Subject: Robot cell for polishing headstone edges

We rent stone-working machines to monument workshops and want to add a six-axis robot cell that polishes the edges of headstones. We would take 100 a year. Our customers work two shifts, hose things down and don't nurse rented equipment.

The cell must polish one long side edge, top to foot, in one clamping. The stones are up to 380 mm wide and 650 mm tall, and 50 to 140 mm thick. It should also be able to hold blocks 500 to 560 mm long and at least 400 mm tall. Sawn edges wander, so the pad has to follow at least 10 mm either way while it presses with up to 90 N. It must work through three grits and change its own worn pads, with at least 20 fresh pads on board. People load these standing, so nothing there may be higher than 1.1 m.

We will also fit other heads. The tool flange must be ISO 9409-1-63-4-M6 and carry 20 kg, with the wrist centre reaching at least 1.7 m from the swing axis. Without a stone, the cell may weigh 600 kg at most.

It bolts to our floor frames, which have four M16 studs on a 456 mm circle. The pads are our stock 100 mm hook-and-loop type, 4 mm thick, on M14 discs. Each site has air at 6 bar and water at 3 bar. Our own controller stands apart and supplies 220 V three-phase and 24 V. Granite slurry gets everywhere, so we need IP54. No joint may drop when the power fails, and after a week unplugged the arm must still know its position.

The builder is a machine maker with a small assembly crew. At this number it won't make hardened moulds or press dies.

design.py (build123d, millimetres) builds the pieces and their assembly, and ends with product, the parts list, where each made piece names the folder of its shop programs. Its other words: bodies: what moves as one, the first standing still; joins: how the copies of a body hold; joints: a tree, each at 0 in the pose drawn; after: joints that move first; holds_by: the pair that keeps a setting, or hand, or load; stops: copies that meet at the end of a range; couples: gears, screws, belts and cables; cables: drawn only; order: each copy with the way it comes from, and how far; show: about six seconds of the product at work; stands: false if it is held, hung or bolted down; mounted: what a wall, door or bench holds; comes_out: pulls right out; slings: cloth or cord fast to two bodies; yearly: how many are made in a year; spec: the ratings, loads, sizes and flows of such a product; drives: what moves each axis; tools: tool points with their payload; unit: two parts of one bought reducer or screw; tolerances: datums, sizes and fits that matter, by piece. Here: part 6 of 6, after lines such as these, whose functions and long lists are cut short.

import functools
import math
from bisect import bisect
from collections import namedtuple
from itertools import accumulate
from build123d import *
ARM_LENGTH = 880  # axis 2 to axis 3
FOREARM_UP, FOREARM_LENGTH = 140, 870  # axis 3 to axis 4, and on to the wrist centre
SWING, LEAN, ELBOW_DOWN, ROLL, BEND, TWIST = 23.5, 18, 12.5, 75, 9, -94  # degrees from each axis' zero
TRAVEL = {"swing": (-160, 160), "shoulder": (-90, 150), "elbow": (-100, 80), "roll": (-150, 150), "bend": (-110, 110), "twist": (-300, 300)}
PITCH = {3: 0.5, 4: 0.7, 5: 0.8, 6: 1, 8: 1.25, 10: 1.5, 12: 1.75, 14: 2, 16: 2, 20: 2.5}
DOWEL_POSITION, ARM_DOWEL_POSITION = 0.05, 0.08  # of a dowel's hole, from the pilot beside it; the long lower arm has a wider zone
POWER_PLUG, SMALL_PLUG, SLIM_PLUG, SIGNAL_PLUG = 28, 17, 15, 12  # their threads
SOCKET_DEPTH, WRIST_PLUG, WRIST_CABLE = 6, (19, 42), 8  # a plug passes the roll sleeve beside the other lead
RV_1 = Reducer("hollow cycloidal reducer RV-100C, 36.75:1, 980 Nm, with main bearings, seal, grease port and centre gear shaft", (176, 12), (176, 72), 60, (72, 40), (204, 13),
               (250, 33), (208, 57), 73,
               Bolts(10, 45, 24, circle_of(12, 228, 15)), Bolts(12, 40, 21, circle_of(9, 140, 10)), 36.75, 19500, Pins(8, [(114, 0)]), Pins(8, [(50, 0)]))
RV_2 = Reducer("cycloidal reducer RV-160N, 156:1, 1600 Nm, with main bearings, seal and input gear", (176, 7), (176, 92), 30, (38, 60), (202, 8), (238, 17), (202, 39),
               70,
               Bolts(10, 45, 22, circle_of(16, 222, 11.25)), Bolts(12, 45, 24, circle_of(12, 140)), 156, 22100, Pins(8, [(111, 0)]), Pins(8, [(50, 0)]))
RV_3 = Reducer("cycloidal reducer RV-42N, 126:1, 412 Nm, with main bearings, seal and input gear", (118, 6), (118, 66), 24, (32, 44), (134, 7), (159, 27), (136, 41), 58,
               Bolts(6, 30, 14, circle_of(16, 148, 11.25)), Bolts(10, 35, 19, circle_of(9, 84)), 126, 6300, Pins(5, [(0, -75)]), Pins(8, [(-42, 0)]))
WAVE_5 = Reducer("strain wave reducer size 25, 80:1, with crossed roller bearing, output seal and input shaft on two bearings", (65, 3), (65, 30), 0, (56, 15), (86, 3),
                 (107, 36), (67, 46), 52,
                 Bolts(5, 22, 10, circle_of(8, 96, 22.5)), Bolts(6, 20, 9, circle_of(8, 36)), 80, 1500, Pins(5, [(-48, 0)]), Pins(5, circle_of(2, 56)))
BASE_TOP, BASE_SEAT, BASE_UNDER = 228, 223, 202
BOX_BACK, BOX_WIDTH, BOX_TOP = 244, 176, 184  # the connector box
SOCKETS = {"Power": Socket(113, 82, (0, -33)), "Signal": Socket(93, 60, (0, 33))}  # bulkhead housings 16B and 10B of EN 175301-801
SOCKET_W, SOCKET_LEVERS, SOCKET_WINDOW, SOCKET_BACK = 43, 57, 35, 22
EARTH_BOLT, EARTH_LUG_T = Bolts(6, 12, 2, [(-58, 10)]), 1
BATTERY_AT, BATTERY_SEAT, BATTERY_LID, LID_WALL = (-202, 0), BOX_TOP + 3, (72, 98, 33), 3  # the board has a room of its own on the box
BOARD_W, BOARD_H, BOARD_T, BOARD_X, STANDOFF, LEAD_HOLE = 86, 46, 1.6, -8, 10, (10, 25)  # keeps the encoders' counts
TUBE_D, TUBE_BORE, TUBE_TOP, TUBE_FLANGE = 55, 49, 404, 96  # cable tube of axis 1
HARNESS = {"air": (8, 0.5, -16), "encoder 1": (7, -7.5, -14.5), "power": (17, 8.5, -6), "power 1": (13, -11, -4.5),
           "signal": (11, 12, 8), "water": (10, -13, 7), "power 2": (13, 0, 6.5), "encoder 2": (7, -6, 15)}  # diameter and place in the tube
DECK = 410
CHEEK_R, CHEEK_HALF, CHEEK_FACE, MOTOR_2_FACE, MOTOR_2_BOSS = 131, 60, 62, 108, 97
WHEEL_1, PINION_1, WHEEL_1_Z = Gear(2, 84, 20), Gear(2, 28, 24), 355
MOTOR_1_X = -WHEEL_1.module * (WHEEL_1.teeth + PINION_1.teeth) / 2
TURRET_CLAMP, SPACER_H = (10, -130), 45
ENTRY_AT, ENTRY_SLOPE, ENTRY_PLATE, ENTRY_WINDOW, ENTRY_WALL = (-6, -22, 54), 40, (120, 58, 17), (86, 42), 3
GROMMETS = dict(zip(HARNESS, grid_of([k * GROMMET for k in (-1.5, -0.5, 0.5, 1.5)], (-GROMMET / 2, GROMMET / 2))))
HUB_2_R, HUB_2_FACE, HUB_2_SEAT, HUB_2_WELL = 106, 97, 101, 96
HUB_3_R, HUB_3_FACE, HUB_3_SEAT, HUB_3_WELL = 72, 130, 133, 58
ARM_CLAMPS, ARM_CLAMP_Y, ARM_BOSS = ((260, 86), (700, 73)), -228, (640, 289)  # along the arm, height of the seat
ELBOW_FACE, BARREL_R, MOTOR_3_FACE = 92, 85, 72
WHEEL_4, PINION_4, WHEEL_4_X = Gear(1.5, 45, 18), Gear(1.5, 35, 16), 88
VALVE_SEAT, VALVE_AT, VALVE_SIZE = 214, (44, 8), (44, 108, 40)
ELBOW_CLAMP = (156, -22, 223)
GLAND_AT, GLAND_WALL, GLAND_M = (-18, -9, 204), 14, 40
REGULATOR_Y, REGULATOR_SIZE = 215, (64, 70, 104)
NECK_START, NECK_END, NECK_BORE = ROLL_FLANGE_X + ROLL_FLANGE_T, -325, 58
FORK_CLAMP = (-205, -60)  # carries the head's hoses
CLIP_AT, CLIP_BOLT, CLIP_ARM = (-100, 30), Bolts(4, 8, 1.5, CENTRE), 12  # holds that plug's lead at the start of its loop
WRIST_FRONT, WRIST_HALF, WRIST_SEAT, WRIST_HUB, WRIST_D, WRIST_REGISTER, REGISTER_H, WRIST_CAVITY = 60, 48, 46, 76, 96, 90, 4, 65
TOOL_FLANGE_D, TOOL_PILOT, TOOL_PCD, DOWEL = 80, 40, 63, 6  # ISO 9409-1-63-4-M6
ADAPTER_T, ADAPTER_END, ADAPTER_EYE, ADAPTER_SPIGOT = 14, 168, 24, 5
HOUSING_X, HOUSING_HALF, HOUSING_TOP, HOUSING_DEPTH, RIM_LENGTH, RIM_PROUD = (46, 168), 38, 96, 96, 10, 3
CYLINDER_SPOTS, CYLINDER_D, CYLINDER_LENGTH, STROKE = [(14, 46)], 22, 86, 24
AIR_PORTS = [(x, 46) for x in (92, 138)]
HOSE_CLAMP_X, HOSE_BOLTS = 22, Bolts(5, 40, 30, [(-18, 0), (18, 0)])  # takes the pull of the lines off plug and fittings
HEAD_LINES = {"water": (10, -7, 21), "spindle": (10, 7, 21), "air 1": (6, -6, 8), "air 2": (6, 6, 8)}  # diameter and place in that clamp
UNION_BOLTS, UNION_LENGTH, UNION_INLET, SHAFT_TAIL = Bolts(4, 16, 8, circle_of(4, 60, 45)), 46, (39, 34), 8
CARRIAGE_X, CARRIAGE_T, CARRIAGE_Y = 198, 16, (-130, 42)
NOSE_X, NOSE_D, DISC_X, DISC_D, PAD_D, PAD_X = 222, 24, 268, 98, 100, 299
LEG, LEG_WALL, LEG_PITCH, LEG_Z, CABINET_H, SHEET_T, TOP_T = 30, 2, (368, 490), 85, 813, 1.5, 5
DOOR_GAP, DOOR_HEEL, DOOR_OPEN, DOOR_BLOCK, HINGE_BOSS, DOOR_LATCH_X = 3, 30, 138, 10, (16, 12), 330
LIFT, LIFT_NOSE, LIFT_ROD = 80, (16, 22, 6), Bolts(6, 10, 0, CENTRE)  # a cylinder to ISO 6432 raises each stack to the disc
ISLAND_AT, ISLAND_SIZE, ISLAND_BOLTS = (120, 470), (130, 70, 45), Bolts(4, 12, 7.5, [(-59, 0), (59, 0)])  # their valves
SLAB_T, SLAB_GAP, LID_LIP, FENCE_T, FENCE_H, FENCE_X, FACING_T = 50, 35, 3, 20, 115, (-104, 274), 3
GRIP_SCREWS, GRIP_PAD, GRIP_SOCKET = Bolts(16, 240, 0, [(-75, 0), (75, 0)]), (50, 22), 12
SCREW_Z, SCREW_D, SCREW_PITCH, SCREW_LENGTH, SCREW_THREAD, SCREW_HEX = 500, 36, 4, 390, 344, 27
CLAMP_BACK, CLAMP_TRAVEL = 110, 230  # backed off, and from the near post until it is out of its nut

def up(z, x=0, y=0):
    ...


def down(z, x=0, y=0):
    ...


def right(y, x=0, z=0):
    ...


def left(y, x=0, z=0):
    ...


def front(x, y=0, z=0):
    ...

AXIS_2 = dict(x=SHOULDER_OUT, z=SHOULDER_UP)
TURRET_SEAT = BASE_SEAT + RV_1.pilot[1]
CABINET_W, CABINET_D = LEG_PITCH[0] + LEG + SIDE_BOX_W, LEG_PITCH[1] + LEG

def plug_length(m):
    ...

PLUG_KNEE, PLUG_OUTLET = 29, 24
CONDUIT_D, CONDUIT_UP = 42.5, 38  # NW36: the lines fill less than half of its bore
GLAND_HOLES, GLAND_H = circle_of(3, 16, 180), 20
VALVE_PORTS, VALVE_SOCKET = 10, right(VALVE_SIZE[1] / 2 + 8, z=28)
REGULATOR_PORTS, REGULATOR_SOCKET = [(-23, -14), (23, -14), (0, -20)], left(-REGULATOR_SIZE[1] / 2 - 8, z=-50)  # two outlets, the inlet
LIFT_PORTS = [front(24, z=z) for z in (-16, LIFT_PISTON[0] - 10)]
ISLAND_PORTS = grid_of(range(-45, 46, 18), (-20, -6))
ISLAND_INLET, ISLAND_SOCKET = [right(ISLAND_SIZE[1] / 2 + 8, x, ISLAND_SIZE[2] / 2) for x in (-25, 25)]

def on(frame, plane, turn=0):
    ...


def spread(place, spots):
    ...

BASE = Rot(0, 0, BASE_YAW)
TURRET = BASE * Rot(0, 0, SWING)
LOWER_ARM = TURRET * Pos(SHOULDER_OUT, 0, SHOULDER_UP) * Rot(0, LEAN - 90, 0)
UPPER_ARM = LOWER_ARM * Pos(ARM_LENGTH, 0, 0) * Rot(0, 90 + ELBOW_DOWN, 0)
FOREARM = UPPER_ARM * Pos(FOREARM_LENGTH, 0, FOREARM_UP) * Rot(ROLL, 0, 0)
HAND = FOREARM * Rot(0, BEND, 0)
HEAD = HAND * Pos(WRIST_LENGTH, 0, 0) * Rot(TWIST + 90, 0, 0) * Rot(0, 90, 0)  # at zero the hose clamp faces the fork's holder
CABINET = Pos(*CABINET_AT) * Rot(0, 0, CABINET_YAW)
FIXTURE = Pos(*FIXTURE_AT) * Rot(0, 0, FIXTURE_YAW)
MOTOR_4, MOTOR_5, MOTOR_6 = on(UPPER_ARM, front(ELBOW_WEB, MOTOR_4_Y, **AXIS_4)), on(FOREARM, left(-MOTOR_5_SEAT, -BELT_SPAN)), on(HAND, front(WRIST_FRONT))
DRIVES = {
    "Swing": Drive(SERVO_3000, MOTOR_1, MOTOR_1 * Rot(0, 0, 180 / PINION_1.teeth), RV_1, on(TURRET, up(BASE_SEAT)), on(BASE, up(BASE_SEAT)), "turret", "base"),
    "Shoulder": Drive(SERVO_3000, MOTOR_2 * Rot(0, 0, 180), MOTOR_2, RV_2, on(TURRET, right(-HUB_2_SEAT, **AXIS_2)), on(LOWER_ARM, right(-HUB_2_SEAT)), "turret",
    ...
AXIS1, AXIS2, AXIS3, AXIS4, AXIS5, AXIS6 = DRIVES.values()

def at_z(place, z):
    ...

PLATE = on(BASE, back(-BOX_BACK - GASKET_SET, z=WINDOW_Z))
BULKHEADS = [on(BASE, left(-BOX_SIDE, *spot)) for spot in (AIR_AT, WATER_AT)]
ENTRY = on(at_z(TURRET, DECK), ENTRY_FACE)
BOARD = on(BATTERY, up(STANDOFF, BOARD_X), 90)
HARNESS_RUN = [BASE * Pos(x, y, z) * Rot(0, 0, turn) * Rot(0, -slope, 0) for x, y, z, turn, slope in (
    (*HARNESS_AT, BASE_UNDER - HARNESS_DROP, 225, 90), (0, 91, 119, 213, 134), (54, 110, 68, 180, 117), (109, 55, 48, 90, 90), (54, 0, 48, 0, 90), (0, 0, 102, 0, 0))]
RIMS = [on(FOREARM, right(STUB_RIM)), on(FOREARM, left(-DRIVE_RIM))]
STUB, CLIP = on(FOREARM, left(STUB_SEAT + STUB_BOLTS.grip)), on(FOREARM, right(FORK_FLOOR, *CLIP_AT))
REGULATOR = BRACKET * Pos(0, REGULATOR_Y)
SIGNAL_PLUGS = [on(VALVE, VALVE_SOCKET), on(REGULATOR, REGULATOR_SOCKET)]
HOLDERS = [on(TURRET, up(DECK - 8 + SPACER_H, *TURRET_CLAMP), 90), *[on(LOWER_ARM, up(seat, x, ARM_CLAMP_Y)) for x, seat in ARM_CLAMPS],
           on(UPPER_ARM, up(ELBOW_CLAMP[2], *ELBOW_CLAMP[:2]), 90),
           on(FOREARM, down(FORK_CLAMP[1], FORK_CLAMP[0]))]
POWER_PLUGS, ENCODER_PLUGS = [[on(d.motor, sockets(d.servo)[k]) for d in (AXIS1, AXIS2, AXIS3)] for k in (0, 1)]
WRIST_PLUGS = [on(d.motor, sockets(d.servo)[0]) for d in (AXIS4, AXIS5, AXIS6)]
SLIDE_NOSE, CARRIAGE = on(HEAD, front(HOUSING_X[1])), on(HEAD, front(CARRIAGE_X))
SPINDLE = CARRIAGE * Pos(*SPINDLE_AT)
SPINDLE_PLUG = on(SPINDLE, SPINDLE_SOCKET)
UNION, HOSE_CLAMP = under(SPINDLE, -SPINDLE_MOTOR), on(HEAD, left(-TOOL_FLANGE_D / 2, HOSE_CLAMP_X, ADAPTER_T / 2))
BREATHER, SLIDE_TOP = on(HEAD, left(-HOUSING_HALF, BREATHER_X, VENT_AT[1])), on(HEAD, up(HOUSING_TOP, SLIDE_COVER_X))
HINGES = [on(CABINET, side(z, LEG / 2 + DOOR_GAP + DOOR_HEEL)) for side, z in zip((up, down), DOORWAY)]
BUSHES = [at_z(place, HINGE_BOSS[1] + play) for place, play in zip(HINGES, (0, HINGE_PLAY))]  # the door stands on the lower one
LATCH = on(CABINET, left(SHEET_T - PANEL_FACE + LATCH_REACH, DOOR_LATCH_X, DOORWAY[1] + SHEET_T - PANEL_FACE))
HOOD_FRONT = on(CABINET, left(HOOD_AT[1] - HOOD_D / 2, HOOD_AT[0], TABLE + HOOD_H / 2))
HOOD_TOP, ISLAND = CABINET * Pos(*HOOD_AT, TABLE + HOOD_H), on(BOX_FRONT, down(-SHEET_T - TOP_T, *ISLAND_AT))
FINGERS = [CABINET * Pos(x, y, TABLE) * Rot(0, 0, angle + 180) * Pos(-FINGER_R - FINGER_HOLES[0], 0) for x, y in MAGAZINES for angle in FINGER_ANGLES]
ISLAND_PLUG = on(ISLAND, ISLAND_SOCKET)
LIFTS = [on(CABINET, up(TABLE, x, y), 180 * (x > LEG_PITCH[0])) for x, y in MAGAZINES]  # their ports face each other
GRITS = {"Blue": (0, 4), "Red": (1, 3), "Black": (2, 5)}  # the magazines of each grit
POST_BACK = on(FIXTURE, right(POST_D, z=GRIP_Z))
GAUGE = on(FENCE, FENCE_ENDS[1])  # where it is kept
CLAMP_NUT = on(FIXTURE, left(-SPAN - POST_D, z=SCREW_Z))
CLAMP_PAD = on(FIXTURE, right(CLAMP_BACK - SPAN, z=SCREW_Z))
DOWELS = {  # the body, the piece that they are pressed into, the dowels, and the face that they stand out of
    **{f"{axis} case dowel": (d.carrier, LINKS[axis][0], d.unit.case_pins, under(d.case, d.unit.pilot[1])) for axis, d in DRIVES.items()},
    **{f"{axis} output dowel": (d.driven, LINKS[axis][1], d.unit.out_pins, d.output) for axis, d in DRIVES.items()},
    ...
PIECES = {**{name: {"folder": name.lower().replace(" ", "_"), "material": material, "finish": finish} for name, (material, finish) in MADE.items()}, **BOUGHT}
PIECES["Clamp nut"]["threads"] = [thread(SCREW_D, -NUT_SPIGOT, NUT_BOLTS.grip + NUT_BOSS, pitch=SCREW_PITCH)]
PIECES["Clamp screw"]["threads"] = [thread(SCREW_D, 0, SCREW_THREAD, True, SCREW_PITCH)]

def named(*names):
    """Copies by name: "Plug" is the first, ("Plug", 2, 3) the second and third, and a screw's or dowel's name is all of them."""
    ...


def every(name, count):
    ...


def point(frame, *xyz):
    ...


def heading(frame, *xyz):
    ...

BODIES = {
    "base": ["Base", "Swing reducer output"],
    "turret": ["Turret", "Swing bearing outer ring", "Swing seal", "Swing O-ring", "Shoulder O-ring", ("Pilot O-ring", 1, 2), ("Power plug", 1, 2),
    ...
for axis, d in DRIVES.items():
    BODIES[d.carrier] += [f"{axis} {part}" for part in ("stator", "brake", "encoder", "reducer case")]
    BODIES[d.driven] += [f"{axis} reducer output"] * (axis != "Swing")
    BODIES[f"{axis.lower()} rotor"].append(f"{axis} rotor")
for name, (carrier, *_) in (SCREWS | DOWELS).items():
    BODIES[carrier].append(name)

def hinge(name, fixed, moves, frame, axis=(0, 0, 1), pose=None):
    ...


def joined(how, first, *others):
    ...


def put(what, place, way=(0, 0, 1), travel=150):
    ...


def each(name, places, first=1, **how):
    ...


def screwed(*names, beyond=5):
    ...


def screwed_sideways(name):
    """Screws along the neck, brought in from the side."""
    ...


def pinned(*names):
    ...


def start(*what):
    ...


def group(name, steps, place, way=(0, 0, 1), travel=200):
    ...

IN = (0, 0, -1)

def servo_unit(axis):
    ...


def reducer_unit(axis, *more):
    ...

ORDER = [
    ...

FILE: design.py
    *group("forearm", [
        start("Fork"), *pinned("Neck dowel", "Bend case dowel"), put("Forearm neck", AXIS4.case), *screwed_sideways("Neck screw"),
        put([("Conduit holder", 5)], HOLDERS[4]),
        put("Wrist housing", HAND, (1, 0, 0)), *pinned("Bend output dowel", "Wrist dowel"), put("Bend O-ring", AXIS5.case),
        put(reducer_unit("Bend", "Bend reducer input"), AXIS5.case), put("Pressure ring", STUB, IN), *screwed("Bend case screw", "Bend output screw"),
        *group("twist motor", [servo_unit("Twist"), put("Motor O-ring", MOTOR_6), put("Twist motor flange", MOTOR_6), *screwed("Twist motor screw"),
                               put("Twist reducer input", MOTOR_6), *screwed("Twist shaft screw"), *pinned("Twist case dowel"), put("Wrist O-ring", MOTOR_6, IN)], MOTOR_6),
        put(["Bend bearing outer ring", "Bend bearing inner ring"], STUB, IN), put("Stub seal", STUB, IN), put("Stub axle", STUB, IN), *screwed("Stub axle screw"),
        put([("Wrist plug", 2)], WRIST_PLUGS[2]), put("Cable clip", CLIP), *screwed("Clip screw"),
        put(["Twist O-ring", ("Wrist O-ring", 2)], MOTOR_6), put(reducer_unit("Twist"), MOTOR_6), put(["Flange O-ring", ("Wrist O-ring", 3)], MOTOR_6),
        put("Flange ring", MOTOR_6), put([every("Bonded seal", 8)], MOTOR_6), *screwed("Twist case screw"),
        put("Twist seal", MOTOR_6), *group("tool flange", [start("Tool flange"), *pinned("Twist output dowel"), put("Dowel", HEAD), put("Output O-ring", HEAD, IN)], HEAD),
        *screwed("Twist output screw"), put("Adapter O-ring", HEAD),
        *group("bend motor", [servo_unit("Bend"), put("Bend motor plate", MOTOR_5), *screwed("Bend motor screw"), put("Wrist plug", WRIST_PLUGS[1])], MOTOR_5),
        *screwed("Motor plate screw"),
        put("Driven pulley", MOTOR_5), put("Belt", MOTOR_5), put("Motor pulley", MOTOR_5), *screwed("Pulley screw", "Bend shaft screw"),
        *each("Cover gasket", RIMS), *each("Fork cover", RIMS), *screwed("Fork cover screw")], FOREARM, (1, 0, 0)),
    *screwed_sideways("Bell screw"),
    *group("head", [
        start("Slide housing"),
        put([("Guide bush", 1, 2)], SLIDE_NOSE), put(["Air cylinder", "Piston rod"], SLIDE_NOSE), put([("Air fitting", 1, 2)], HEAD, (0, 1, 0)),
        put("Breather", BREATHER), put("Slide gasket", HEAD), put("Slide cover", HEAD), *screwed("Slide cover screw"),
        put("Head adapter", HEAD, IN), *screwed("Housing screw"), put("Eye cap", HEAD), put("Hose clamp", HOSE_CLAMP), *screwed("Hose clamp screw"),
        put(["Bellows", "Nose cuff frame", "Carriage cuff frame"], SLIDE_NOSE),
        *screwed("Nose cuff screw", beyond=40), put([("Guide shaft", 1, 2)], SLIDE_NOSE, travel=200),
        *group("carriage", [start("Carriage plate"), put(["Spindle motor", "Spindle rotor"], SPINDLE, IN), *screwed("Spindle motor screw"),
                            put("Spindle plug", SPINDLE_PLUG, travel=15), put(["Water union", "Water union rotor"], UNION), *screwed("Union screw"),
                            put("Spindle nose", SPINDLE)], CARRIAGE),
        *screwed("Guide screw", "Piston rod screw", "Carriage cuff screw"), put(["Backing disc", "Polishing pad"], SPINDLE)], HEAD),
    *screwed("Adapter screw"),
    *group("connector plate", [
        start("Connector plate"),
        put(["Power socket", "Signal socket"], PLATE), *screwed("Power socket screw", "Signal socket screw"), put("Plate gasket", PLATE, IN)], PLATE),
    *screwed("Connector plate screw"), put(["Air bulkhead", "Water bulkhead"], BULKHEADS[0]),
    *group("cabinet", [
        start("Cabinet top"),
        put([every("Cabinet leg", 4)], CABINET, IN),
        put([("Front rail", 2, 4)], CABINET, IN, 800), put([("Side rail", 2, 4)], CABINET, IN, 800),
        put(["Back panel", "Side panel"], CABINET, IN, 800),
        put([("Front rail", 1, 3)], CABINET, IN), put([("Side rail", 1, 3)], CABINET, IN),
        put([every("Leg block", 4)], CABINET, IN), put([("Hinge boss", 1, 2), ("Door block", 3)], LATCH),
        put("Side box", CABINET, (1, 0, 0), 300),
        *group("hood", [start("Hood"), put("Hood wall", CABINET, IN, 200), put([("Blade rail", 1, 2)], CABINET)], CABINET),
        # the frame is now welded and coated
        *group("valves", [start("Mounting plate"), put("Valve island", ISLAND), *screwed("Island screw"), put("Island plug", ISLAND_PLUG, travel=15)], CABINET, IN, 600),
        *screwed("Side box screw"),
        put("Hood bezel", HOOD_FRONT, travel=20), *screwed("Bezel screw"), put("Stripper blade", CABINET), *screwed("Blade screw"),
        *[put([("Lift cylinder", k), ("Lift rod", k)], CABINET, IN, 750) for k in range(1, 7)], put([every("Lift nut", 6)], CABINET),
        put([every("Magazine finger", len(FINGERS))], CABINET), *screwed("Finger screw"),
        put([every("Pad seat", 6)], CABINET, travel=250), put("Door latch", LATCH),
        *group("door", [start("Front panel"), put([("Door block", 1, 2)], LATCH, IN), *each("Hinge bush", BUSHES, way=IN, travel=30)], LATCH),
        *[{"put": [f"Hinge screw-{k}"], "path": [heading(place, 0, 0, 30), heading(CABINET, 0, 60, 0), heading(CABINET, 0, 0, -CABINET_H)]}
          for k, place in enumerate(HINGES, 1)],
        *group("feet", [start(every("Cabinet foot", 4)), put([every("Foot nut", 4)], CABINET)], CABINET, IN),
        *[put([(f"{colour} pad", k, k + 2) for colour in ("Blue", "Red", "Black")], CABINET, travel=200) for k in (1, 2)]], CABINET),
    *group("fixture", [
        start("Fixture beam"),
        put("Far post", FIXTURE, (0, 1, 0)), put("Near post", FIXTURE, (0, -1, 0)), put([("Post lid", 1, 2)], FIXTURE), put([every("Foot lug", 4)], FIXTURE, IN),
        put("Thrust bar", POST_BACK), put([("Toe lug", 1, 2)], CLAMP_NUT),
        *group("toe bolts", [start("Toe bolt"), put([("Toe nut", 1, 2)], FIXTURE, IN, 40)], FIXTURE, travel=40),
        put([("Post cap", 1, 2)], FIXTURE), *screwed("Cap screw"),
        *[step for k in range(1, 5) for step in group(f"levelling pad {k}", [start(("Levelling pad", k)), put([("Levelling nut", k)], FIXTURE)], FIXTURE, IN)],
        put([("Levelling nut", 5, 6, 7, 8)], FIXTURE, travel=40),
        put("Bed plate", FIXTURE, travel=600), *screwed("Bed screw"), put("Slab rest", FIXTURE), *screwed("Rest screw"),
        *group("fence", [start("Fence"), put([("Fence foot", 1, 2), "End stop"], POST_BACK), put("Fence facing", POST_BACK)], FIXTURE), *screwed("Fence screw"),
        put("Edge gauge", GAUGE), *screwed("Gauge screw"),
        put("Clamp nut", CLAMP_NUT), *screwed("Clamp nut bolt"),
        put("Clamp screw", CLAMP_NUT, travel=SCREW_LENGTH),
        put("Clamp plate", CLAMP_PAD), put("Clamp pad", CLAMP_PAD), put("Clamp pad washer", CLAMP_PAD), *screwed("Clamp pad screw", beyond=60),
        put([("Grip screw", 1, 2)], POST_BACK, travel=GRIP_SCREWS.length + 5), put([("Grip pad", 1, 2)], POST_BACK, IN, 20),
        put("Slab", FIXTURE, travel=500)], FIXTURE, (1, 0, 0), 600),
]

# ---------------------------------------------------------------- cables and hoses
FRAMES = {"base": BASE, "turret": TURRET, "lower arm": LOWER_ARM, "upper arm": UPPER_ARM, "forearm": FOREARM, "wrist": HAND, "head": HEAD, "carriage": HEAD}


def through(carrier, *spots):
    """Points on one body; a second triple is the cable's direction there."""
    return [(carrier, (FRAMES[carrier] * Pos(*s[:3])).position, Vector(heading(FRAMES[carrier], *s[3:])) if s[3:] else None) for s in spots]


def into(carrier, place, z, way=-1):
    """The end of a plug or fitting: a cable runs into it, or with way = 1 out of it."""
    return [(carrier, at_z(place, z).position, Vector(heading(place)) * way)]


def cable(d, finish, *runs):
    stops = [stop for run in runs for stop in run]
    ways = [way or (stops[min(k + 1, len(stops) - 1)][1] - at).normalized() + (at - stops[max(k - 1, 0)][1]).normalized() if 0 < k < len(stops) - 1 or way else
            (stops[1][1] - at if k == 0 else at - stops[k - 1][1]) for k, (_, at, way) in enumerate(stops)]
    return {"d": d, "finish": finish, "through": [[carrier, [round(v, 1) for v in at], [round(v, 3) for v in way.normalized()]]
                                                  for (carrier, at, _), way in zip(stops, ways)]}


def riser(name, inlet, finish, *runs):
    """From the connector box through the clamp, round the slack turn, up the tube of axis 1 and out through its grommet."""
    d, x, y = HARNESS[name]
    clamp, *turn = [place * Pos(x, y) for place in HARNESS_RUN]
    outside = into("base", inlet, 60) if name == "water" else []
    return cable(d, finish, outside, into("base", inlet, -SOCKET_BACK), *[into("base", clamp, z, 1) for z in (-10, 10)],
                 *[into("base", place, 0, 1) for place in turn], through("base", (x, y, BASE_UNDER, 0, 0, 1)),
                 through("turret", (x, y, TUBE_TOP - 20, 0, 0, 1), (x, y, DECK + 4, 0, 0, 1)),
                 *[into("turret", ENTRY * Pos(*GROMMETS[name]), z, 1) for z in (0, ENTRY_PLATE[2] + 1)], *runs)


def poles(name, x):
    """Where a cable leaves the back of a base socket."""
    return PLATE * Pos(*SOCKETS[name].at) * Pos(x, 0)


MOUTH = (TURRET_CLAMP[0], TURRET_CLAMP[1] + 16, DECK - 8 + SPACER_H + CONDUIT_UP, 0, -1, 0)
OUTLET = (128, 140, 125, -0.3, 0.1, -1)
LOWER_LOOP = [(-19, -242, 442), (-162, -348, 337), (-318, -371, 410), (-301, -331, 579)]
UPPER_LOOP = [(-93, -267, -92), (-37, -325, 16), (81, -251, 142)]
# 820 mm of each line hang between fork and head: the whole bend takes 455 of them, and 300 degrees of twist 305
WRIST_LOOP, LOOP_MIDDLE = [(-123, -73, -85), (-171, -200, -150), (-131, -320, -151), (-27, -280, -117), (50, -185, -78), (64, -99, -46)], (-60, -150)
# from its clip the lead of axis 6 runs 740 mm round the stub's cheek to its plug, so the whole bend twists it by 150 degrees a metre
SERVICE_LOOP = [(-45, 78, 42, 1, 0, 0), (0, 78, 41, 1, 0, 0), (41, 78, 0, 0, 0, -1), (0, 78, -41, -1, 0, 0), (-175, 78, -41, -1, 0, 0), (-207, 85, -9, 0, 0.2, 1),
                (-175, 94, 23, 1, 0.1, 0), (-70, 97, 0, 1, 0, 0), (-25, 97, 0, 1, 0, 0)]
# 290 mm of water hose stand between the head's clamp and the union, and bend on 35 mm or more over the slide's whole stroke
WATER_LOOP = [(-1, -50, 68), (-19, -38, 121), (2, -52, 167), (42, -79, 146)]
# 880 mm of each air hose hang between the regulator and the fork, and wind round the neck over the whole roll
AIR_LOOP, AIR_PITCH = [(150, 160, -40), (280, 130, 55), (385, 155, -40), (470, 190, -55), (555, 210, 25), (575, 135, 110)], 10
AIR_TAPS = spread(on(REGULATOR, front(REGULATOR_SIZE[0] / 2 + 8)), REGULATOR_PORTS)
RUBBER, HOSE, BLUE_TUBE = "black rubber", "#e9e2e0 plastic", "#2a7fd0 plastic"


def to_head(name, y, z):
    """Through the fork's holder at (y, z) from its centre, then in a free loop to the clamp on the head."""
    x, height = FORK_CLAMP[0], FORK_CLAMP[1] - CONDUIT_UP + z
    _, along, out = HEAD_LINES[name]
    loop = [Vector(u, v, w + z) + (Vector(LOOP_MIDDLE) - Vector(u, v)).normalized() * y for u, v, w in WRIST_LOOP]
    return [*through("forearm", (x - 25, y, height, 1, 0, 0), (x + 15, y, height, 1, 0, 0), *map(tuple, loop)),
            *through("head", *[(HOSE_CLAMP_X + along, -TOOL_FLANGE_D / 2 - out, level, 0, 0, 1) for level in (0, ADAPTER_T)])]


def lift_tube(valve, port):
    """From the valve island up to one side of a magazine's cylinder."""
    below = at_z(port, 30).position - Vector(0, 0, 40)
    return cable(4, BLUE_TUBE, into("base", ISLAND * Pos(*valve), ISLAND_SIZE[2], 1), [("base", below, None)], into("base", port, 0))


CABLES = [
    # the corrugated conduit carries the cores of axes 3 to 6 and of the head, and the air line; their branching inside it is left off
    cable(CONDUIT_D, RUBBER, through("turret", MOUTH, (TURRET_CLAMP[0], TURRET_CLAMP[1] - 14, *MOUTH[2:]), *LOWER_LOOP),
          through("lower arm", *[(x + k, ARM_CLAMP_Y, seat + CONDUIT_UP, 1, 0, 0) for x, seat in ARM_CLAMPS for k in (-14, 14)]),
          through("upper arm", *UPPER_LOOP, *[(ELBOW_CLAMP[0], ELBOW_CLAMP[1] + k, ELBOW_CLAMP[2] + CONDUIT_UP, 0, 1, 0) for k in (-14, 14)], (148, 95, 220), OUTLET)),
    riser("power", poles("Power", -2), RUBBER, through("turret", MOUTH)),
    riser("signal", poles("Signal", 0), RUBBER, through("turret", MOUTH)),
    riser("air", BULKHEADS[0], BLUE_TUBE, through("turret", MOUTH)),
    riser("power 1", poles("Power", -24), RUBBER, through("turret", (-24, -90, 516), (-38, -154, 540), (-83, -172, 552)), into("turret", POWER_PLUGS[0], plug_length(POWER_PLUG))),
    riser("encoder 1", poles("Signal", -18), RUBBER, through("turret", (-36, -96, 510), (-70, -135, 572), (MOTOR_1_X + 14, -122, 592)),
          into("turret", ENCODER_PLUGS[0], plug_length(SMALL_PLUG))),
    riser("power 2", poles("Power", 22), RUBBER, through("turret", (2, -19, 524, -0.1, 0, 1), (-2, 22, 566, 0, 1, 0), (14, 105, 530), (90, 190, 462), (155, 248, 478)), into("turret", POWER_PLUGS[1], plug_length(POWER_PLUG))),
    riser("encoder 2", poles("Signal", 18), RUBBER, through("turret", (-17, -17, 520, 0, 0, 1), (-19, 16, 554, 0, 1, 0), (-8, 105, 528), (80, 215, 480), (160, 285, 500)), into("turret", ENCODER_PLUGS[1], plug_length(SMALL_PLUG))),
    *[cable(3, RUBBER, into("base", BOARD * Pos(15 * side, -13), 7, 1),
            through("base", (BATTERY_AT[0] + 15, 9 * side, BATTERY_SEAT + 28), *[(BATTERY_AT[0] + LEAD_HOLE[1], 2 * side, z, 0, 0, -1) for z in (BATTERY_SEAT + 16, BOX_TOP - 15)],
                    (-178, -42 + 2 * side, 140), (-190, -42 + 2 * side, 98)), into("base", poles("Signal", -25), -SOCKET_BACK, 1)) for side in (-1, 1)],
    cable(4, "#8fbf2a plastic", through("base", (EARTH_BOLT.spots[0][0] - 21, -EARTH_BOLT.spots[0][1], BASE_UNDER - 3, -1, 0, -0.6), (-112, 0, 182), (-170, 32, 152)),
          into("base", poles("Power", 36), -SOCKET_BACK, 1)),
    cable(11, RUBBER, through("upper arm", OUTLET, (112, 165, 0), (55, 178, -75, -1, 0, 0), (-80, 187, -75, -1, 0, 0), (-155, 189, -43)),
          into("upper arm", POWER_PLUGS[2], plug_length(POWER_PLUG))),
    cable(7, RUBBER, through("upper arm", OUTLET, (108, 185, 10), (55, 215, -62), (-65, 224, -62), (-112, 225, -28)),
          into("upper arm", ENCODER_PLUGS[2], plug_length(SMALL_PLUG))),
    *[cable(WRIST_CABLE, "grey plastic", through("upper arm", OUTLET, (80, 168 + 10 * k, 85), (10, 160 + 10 * k, 150), (2 * x - 14, 105 + y, 232 + y), (GLAND_AT[0] + x, 33 + y, 264),
                                                 *[(GLAND_AT[0] + x, GLAND_AT[1] + y, GLAND_AT[2] + z, 0, 0, -1) for z in (GLAND_H, -GLAND_WALL - 6)]), *rest)
      for k, (x, y, *rest) in enumerate((
        (*GLAND_HOLES[0], into("upper arm", on(WRIST_PLUGS[0], front(0, z=PLUG_KNEE)), PLUG_OUTLET)),
        (*GLAND_HOLES[2], through("upper arm", (30, 5, FOREARM_UP, 1, 0, 0), (58, 6, FOREARM_UP, 1, 0, 0)),
         through("forearm", (NECK_START + 30, 6, 0, 1, 0, 0), (-310, 8, 0), (-235, 30, 6), (-185, 52, 18)),
         *[into("forearm", on(CLIP, front(x, -CLIP_ARM, WRIST_CABLE / 2 + 2.5)), 0, 1) for x in (-12, 6)], through("forearm", *SERVICE_LOOP),
         into("wrist", WRIST_PLUGS[2], WRIST_PLUG[1])),
        (*GLAND_HOLES[1], through("upper arm", (30, -7, FOREARM_UP, 1, 0, 0), (58, -6, FOREARM_UP, 1, 0, 0)),
         through("forearm", (NECK_START + 30, -6, 0, 1, 0, 0), (-320, -6, 0)), into("forearm", WRIST_PLUGS[1], WRIST_PLUG[1]))))],
    cable(6, RUBBER, through("upper arm", OUTLET, (90, 165, 110), (66, 158, 195), (50, 135, 236)), into("upper arm", SIGNAL_PLUGS[0], plug_length(SIGNAL_PLUG))),
    cable(6, RUBBER, through("upper arm", OUTLET, (110, 150, 0), (75, 125, -105), (25, 115, -145)), into("upper arm", SIGNAL_PLUGS[1], plug_length(SIGNAL_PLUG))),
    cable(HARNESS["air"][0], BLUE_TUBE, through("upper arm", OUTLET, (115, 170, 0), (95, 205, -90)), into("upper arm", AIR_TAPS[2], 0)),

    # water: tied to the conduit as far as its valve on the elbow, then down the forearm to the spindle's union; the ties are left off
    riser("water", BULKHEADS[1], HOSE, through("turret", (-8, -70, 524), (10, -130, 526), (0, -250, 480), (-150, -340, 380), (-290, -362, 425), (-255, -318, 555)),
          through("lower arm", *[(x, ARM_CLAMP_Y + 36, seat + CONDUIT_UP, 1, 0, 0) for x, seat in ARM_CLAMPS]),
          through("upper arm", (-70, -250, -20), (30, -268, 140), (130, -185, 195), (205, -80, 243), (205, 20, 262), (140, 105, 255), (75, 115, 230),
                  (VALVE_AT[0] + 10, VALVE_AT[1] + VALVE_SIZE[1] / 2 + 10, VALVE_SEAT + VALVE_PORTS, 0, -1, 0))),
    cable(HARNESS["water"][0], HOSE, through("upper arm", (VALVE_AT[0] - 10, VALVE_AT[1] + VALVE_SIZE[1] / 2 + 10, VALVE_SEAT + VALVE_PORTS, 0, 1, 0), (65, 150, 215),
                                             (165, 165, 170), (290, 110, 90), (420, 175, -10),
                                             (505, 215, 20), (565, 135, 100)),
          to_head("water", -6, 7), through("head", *WATER_LOOP), into("carriage", on(UNION, left(0, z=UNION_INLET[0])), UNION_INLET[1])),
    # air from the regulator's two channels to the two sides of the piston
    *[cable(6, HOSE, into("upper arm", AIR_TAPS[k], 0, 1),
            through("upper arm", *[(x, y + AIR_PITCH * k, z) for x, y, z in AIR_LOOP]),
            to_head(f"air {k + 1}", 7, 6 - 12 * k), through("head", (20 + 12 * k, -48, 80, 0.2, 0, 1))) for k in (0, 1)],
    *[cable(6, BLUE_TUBE, through("head", (20 + 12 * k, -48, 80, 0.2, 0, 1), (62 + 20 * k, -26, 118 - 6 * k), (x - 8, 52, 108), (x, 78, z + 25)),
            into("head", on(HEAD, right(HOUSING_HALF, x, z)), 14)) for k, (x, z) in enumerate(AIR_PORTS)],
    # the spindle's cable, in a spiral wrap where it crosses the neck
    cable(10, "#d9d5d6 plastic", through("upper arm", OUTLET, (189, 126, 64), (330, 85, 130), (420, 30, 200), (470, -45, 165, 0.4, -0.6, -0.7))),
    cable(10, RUBBER, through("upper arm", (470, -45, 165, 0.4, -0.6, -0.7), (540, -88, 70), (590, -72, 0), (592, 10, -5), (590, 78, 60)), to_head("spindle", -6, -7),
          through("head", (30, -109, 59), (44, -186, 57), (85, -202, 56)),
          into("carriage", SPINDLE_PLUG, plug_length(SMALL_PLUG))),
    # the island's cable and air line leave under the cabinet's back, for the controller
    *[cable(d, finish, into("base", place, z, 1), [("base", at_z(place, 300).position, Vector(0, 0, -1))],
            *[into("base", on(CABINET, right(y, x, d / 2)), 0, 1) for y in (150, CABINET_D)])
      for d, finish, place, z, x in ((6, RUBBER, ISLAND_PLUG, plug_length(SIGNAL_PLUG), 500), (HARNESS["air"][0], BLUE_TUBE, on(ISLAND, ISLAND_INLET), 0, 480))],
    *map(lift_tube, ISLAND_PORTS, [on(lift, port) for lift in LIFTS for port in LIFT_PORTS]),
]

# the six axes in the work cycle: the pad runs down the whole edge of the slab and up again, and then takes its rim in under the stripper's blade
ALONG_EDGE = [(-0.98, 1.41, 0.18, 2.43, 3.85, 2.39), (-1.43, 11.09, 2.86, 2.79, 3.56, 1.93), (-1.34, 23.05, 2.18, 4.57, 3.64, 0.19), (-0.73, 36.5, -1.85, 7.9, 4.36, -2.78)]
LIFTED, OVER_HOOD = (-12, -14, -8, 0, 0, 0), (-13.4, 7.3, -21.6, -57, -26, -13)
BEFORE_BLADE, UNDER_BLADE = (-13.71, 8.14, -18.3, -63.28, -29.74, -6.98), (-14.59, 8.84, -19.31, -63.53, -29.4, -6.76)
PAD_CHANGE = [(LIFTED, 0, 0.6), (OVER_HOOD, 0, 1), (BEFORE_BLADE, 0, 0.5), (UNDER_BLADE, LIFT, 0.7)]  # pose, lift, seconds
GRIP_TURN = 360 * (SLAB_GAP - GRIP_PAD[1]) / PITCH[GRIP_SCREWS.m]

DOWEL_SEATS = {  # the faces with a dowel's hole beside a ground pilot
    "Base": [(up(BASE_SEAT), RV_1.out_pins)], "Turret": [(down(TURRET_SEAT), RV_1.case_pins), (left(-CHEEK_FACE, **AXIS_2), RV_2.case_pins)],
    "Lower arm": [(right(-HUB_2_SEAT), RV_2.out_pins), (right(-HUB_3_SEAT, ARM_LENGTH), RV_3.out_pins)],
    "Elbow housing": [(left(-ELBOW_FACE), RV_3.case_pins)], "Wrist housing": [(left(-WRIST_SEAT), WAVE_5.out_pins)],
}

product = {
    "name": "Six-axis robot cell for polishing stone edges",
    "yearly": 100,
    "pieces": PIECES,
    "bodies": {name: named(*members) for name, members in BODIES.items()},
    "joins": [
        *joined("weld", "Cable tube", "Tube flange"), *joined("press", "Cable tube", "Cable sleeve"), *joined("press", "Entry hood", every("Entry insert", 4)),
        *[join for name, (_, host, *_) in DOWELS.items() for join in joined("press", host, name)],
        *joined("press", "Turret", "Swing seal"), *joined("press", "Swing reducer input", "Swing bearing inner ring"),
        *joined("press", "Elbow housing", "Roll seal"), *joined("press", "Head adapter", "Eye cap"),
        *joined("press", "Wrist housing", "Bend bearing outer ring", "Stub seal"),
        *joined("press", "Flange ring", "Twist seal"),
        *joined("press", "Tool flange", "Dowel"), *joined("glue", "Slide housing", ("Guide bush", 1, 2)),
        *[join for k, rails in enumerate(((1, 1), (3, 1), (1, 3), (3, 3)), 1) for join in
          joined("weld", ("Cabinet leg", k), ("Leg block", k), "Cabinet top", ("Front rail", rails[0], rails[0] + 1), ("Side rail", rails[1], rails[1] + 1))],
        *joined("weld", "Back panel", ("Cabinet leg", 2, 4)), *joined("weld", "Front panel", ("Door block", 1, 2)),
        *joined("weld", "Front rail", "Hinge boss"), *joined("weld", ("Front rail", 2), ("Hinge boss", 2), ("Door block", 3)),
        *[[f"Door block-{k}", other, "press"] for k, other in enumerate(named(("Hinge bush", 1, 2), "Door latch"), 1)],
        *joined("weld", "Side panel", ("Cabinet leg", 1, 2)),
        *joined("weld", "Side box", "Cabinet top"), *joined("weld", "Hood", "Cabinet top", "Hood wall", ("Blade rail", 1, 2)),
        *[["Pad seat-%d" % (m + 1), f"{colour} pad-{2 * k + 1}", "rests"] for colour, pair in GRITS.items() for k, m in enumerate(pair)],
        *[[f"{colour} pad-{k}", f"{colour} pad-{k + 1}", "rests"] for colour in ("Blue", "Red", "Black") for k in (1, 3)],
        *joined("weld", "Far post", "Fixture beam", "Post lid", "Thrust bar", ("Foot lug", 1, 2)),
        *joined("weld", "Near post", "Fixture beam", ("Post lid", 2), ("Foot lug", 3, 4)),
        *joined("weld", "Near post", ("Toe lug", 1, 2)), *joined("weld", "Fence", ("Fence foot", 1, 2), "End stop"), *joined("glue", "Fence", "Fence facing"),
        *joined("rests", "Slab", ("Fence foot", 1, 2), "Slab rest", "End stop"),  # and the grip screws press it on the fence
    ],
    "joints": [
        hinge("swing", "base", "turret", TURRET, pose=SWING),
        hinge("shoulder", "turret", "lower arm", LOWER_ARM, (0, 1, 0), LEAN),
        hinge("elbow", "lower arm", "upper arm", UPPER_ARM, (0, 1, 0), ELBOW_DOWN),
        hinge("roll", "upper arm", "forearm", FOREARM, (1, 0, 0), ROLL),
        hinge("bend", "forearm", "wrist", HAND, (0, 1, 0), BEND),
        hinge("twist", "wrist", "head", HEAD, pose=TWIST),
        *[hinge(f"{axis.lower()} rotor", d.carrier, f"{axis.lower()} rotor", d.rotor) for axis, d in DRIVES.items()],
        *[hinge(f"{axis.lower()} input", DRIVES[axis].carrier, f"{axis.lower()} input", DRIVES[axis].case) for axis in ("Swing", "Roll", "Bend")],
        {**hinge("float", "head", "carriage", CARRIAGE), "type": "slide", "range": [-STROKE / 2, STROKE / 2], "after": dict(zip(TRAVEL, LIFTED))},
        hinge("spindle", "carriage", "spindle", SPINDLE),
        {**hinge("door", "base", "door", HINGES[1]), "range": [0, DOOR_OPEN]},
        *[{**hinge(f"lift {k}", "base", f"lift {k}", place), "type": "slide", "range": [0, LIFT]} for k, place in enumerate(LIFTS, 1)],
        {**hinge("clamp", "base", "clamp", CLAMP_NUT), "type": "screw", "pitch": SCREW_PITCH,
         "range": [360 * mm / SCREW_PITCH for mm in (CLAMP_BACK - CLAMP_TRAVEL, CLAMP_BACK)], "comes_out": True,
         "holds_by": ["Clamp screw-1", "Clamp nut-1"]},
        *[{**hinge(f"grip {k}", "base", f"grip {k}", place), "type": "screw", "pitch": PITCH[GRIP_SCREWS.m],
           "range": [0, GRIP_TURN],
           "holds_by": [f"Grip screw-{k}", "Thrust bar-1"]} for k, place in enumerate(spread(POST_BACK, GRIP_SCREWS.spots), 1)],
    ],
    "stops": [*[{"joint": f"grip {k}", "at": end, "between": [f"Grip pad-{k}", other]} for k in (1, 2) for end, other in ((0, "Slab-1"), (GRIP_TURN, "Far post-1"))],
              *[{"joint": "door", "at": end, "between": ["Front panel-1", other]} for end, other in ((0, "Door latch-1"), (DOOR_OPEN, "Cabinet leg-1"))],
              {"joint": "clamp", "at": 360 * CLAMP_BACK / SCREW_PITCH, "between": ["Clamp pad-1", "Near post-1"]},
              *[{"joint": f"lift {k}", "at": end, "between": [f"Lift rod-{k}", f"Lift cylinder-{k}"]} for k in range(1, 7) for end in (0, LIFT)],
              *[{"joint": "float", "at": end, "between": ["Piston rod-1", "Air cylinder-1"]} for end in (-STROKE / 2, STROKE / 2)]],
    "couples": [
        *[{"follows": f"{axis.lower()} {part}", "drive": axis.lower(), "ratio": way * DRIVES[axis].unit.ratio,
           "between": named(f"{axis} reducer input", f"{axis} reducer output"), "unit": True}
          for axis, part, way in (("Swing", "input", -1), ("Shoulder", "rotor", -1), ("Elbow", "rotor", 1), ("Roll", "input", 1), ("Bend", "input", 1),
                                  ("Twist", "rotor", -1))],
        {"follows": "swing rotor", "drive": "swing input", "ratio": WHEEL_1.teeth / PINION_1.teeth, "between": named("Swing pinion", "Swing wheel")},
        {"follows": "roll rotor", "drive": "roll input", "ratio": WHEEL_4.teeth / PINION_4.teeth, "between": named("Roll pinion", "Roll wheel")},
        {"follows": "bend rotor", "drive": "bend input", "between": named("Motor pulley", "Driven pulley"), "belt": "Belt-1"},
    ],
    "slings": [["Bellows-1", "head", "carriage"]],
    "drives": [
        *[{"joint": axis.lower(), "by": named(f"{axis} stator", f"{axis} rotor"), "rated": rated, "peak": peak, "speed": speed, "brake": True}
          for axis, rated, peak, speed in
          (("Swing", 880, 2450, 187), ("Shoulder", 1266, 3790, 148), ("Elbow", 412, 1029, 169), ("Roll", 150, 390, 234), ("Bend", 70, 170, 225), ("Twist", 44, 96, 225))],
        {"joint": "float", "by": named("Air cylinder", "Piston rod"), "rated": 100, "peak": 120, "speed": 100, "brake": False},
        {"joint": "spindle", "by": named("Spindle motor", "Spindle rotor"), "rated": 1.8, "peak": 5, "speed": 24000, "brake": False},
        *[{"joint": f"lift {k}", "by": [f"Lift cylinder-{k}", f"Lift rod-{k}"], "rated": 100, "peak": 120, "speed": 300, "brake": False} for k in range(1, 7)],
    ],
    "tools": [{"on": "Tool flange-1", "at": point(HEAD, 0, 0, 0), "payload_kg": 20}],
    # Supply, from the controller's cabinet through the two base sockets:
    #   the controller has the main switch, a breaker for each drive and the inverter, a 30 mA residual current device, and fuses in the 24 V rails
    #   earth, 4 mm2 from the power socket to the lug in the base, and on in each motor's cable to the link that carries it
    #   motors, 220 V three-phase from six servo drives, each with earth: axes 1 and 2 13 A (39 peak) on 2.5 mm2 and axis 3 7 A (21) on 1.5 mm2, through the
    #     power socket's nine 40 A poles and 50 A plugs; axis 4 4 A (12) through three 16 A poles and axes 5 and 6 2.8 A (8) through six 10 A poles, on 0.75 mm2
    #   spindle, 220 V 4 A (12 peak) from its inverter through three 16 A poles, on 0.75 mm2 with earth
    #   brakes, 24 V 4 A in all from the drives' brake outputs through six 10 A poles and back through two of 16 A, two cores in each motor's power cable;
    #     they hold when the power is off
    #   encoders, 5 V 0.15 A each and RS-485 from the drives, in the signal cables; the battery board gives them 3.6 V when the controller is off
    #   valve block and regulator, 24 V 0.3 A and 0 to 10 V from the I/O board, which also feeds the cabinet's valve island, 24 V 0.25 A, at its own socket
    #   the signal socket uses 50 of its 75 poles: encoders 24, their screens 6, thermal protectors 14, valve block and regulator 6
    #   the stop buttons on controller and pendant and the switch of the cell's gate take the torque off all drives and the inverter in two channels, and drop the brakes
    "cables": CABLES,
    "tolerances": {name: {"features": [{"at": point(plane.location, *spot, -pins.d / 2), "d": pins.d, "size": "H7",
                                        "position": ARM_DOWEL_POSITION if name == "Lower arm" else DOWEL_POSITION}
                                       for plane, pins in seats for spot in pins.spots]} for name, seats in DOWEL_SEATS.items()},
    "order": ORDER,
    "show": [
        *[{"move": {**dict(zip(TRAVEL, ALONG_EDGE[k])), "spindle": 1080 * (n + 1)}, "seconds": 0.5, "steady": True} for n, k in enumerate((0, 1, 2, 3, 2, 1, 0))],
        *[{"move": {**dict(zip(TRAVEL, pose)), "lift 5": lift}, "seconds": seconds} for pose, lift, seconds in PAD_CHANGE],
    ],
    "stands": False,
    # base and cabinet are anchored; the fixture only stands on its pads, by its weight
    "mounted": named("Base", every("Cabinet foot", 4), every("Levelling pad", 4)),
    "spec": {"grams": 530000, "volts": 220, "ip": 54, "mates": [["Tool flange-1", f"PCD {TOOL_PCD}"], ["Spindle nose-1", "M14"]],
             "flows": [{"of": "water", "bar": 3, "in": point(UNION, 0, 4 - UNION_INLET[1], UNION_INLET[0]), "out": point(SPINDLE, 0, 0, PAD_X - CARRIAGE_X - 3), "bore": 5}]},
}
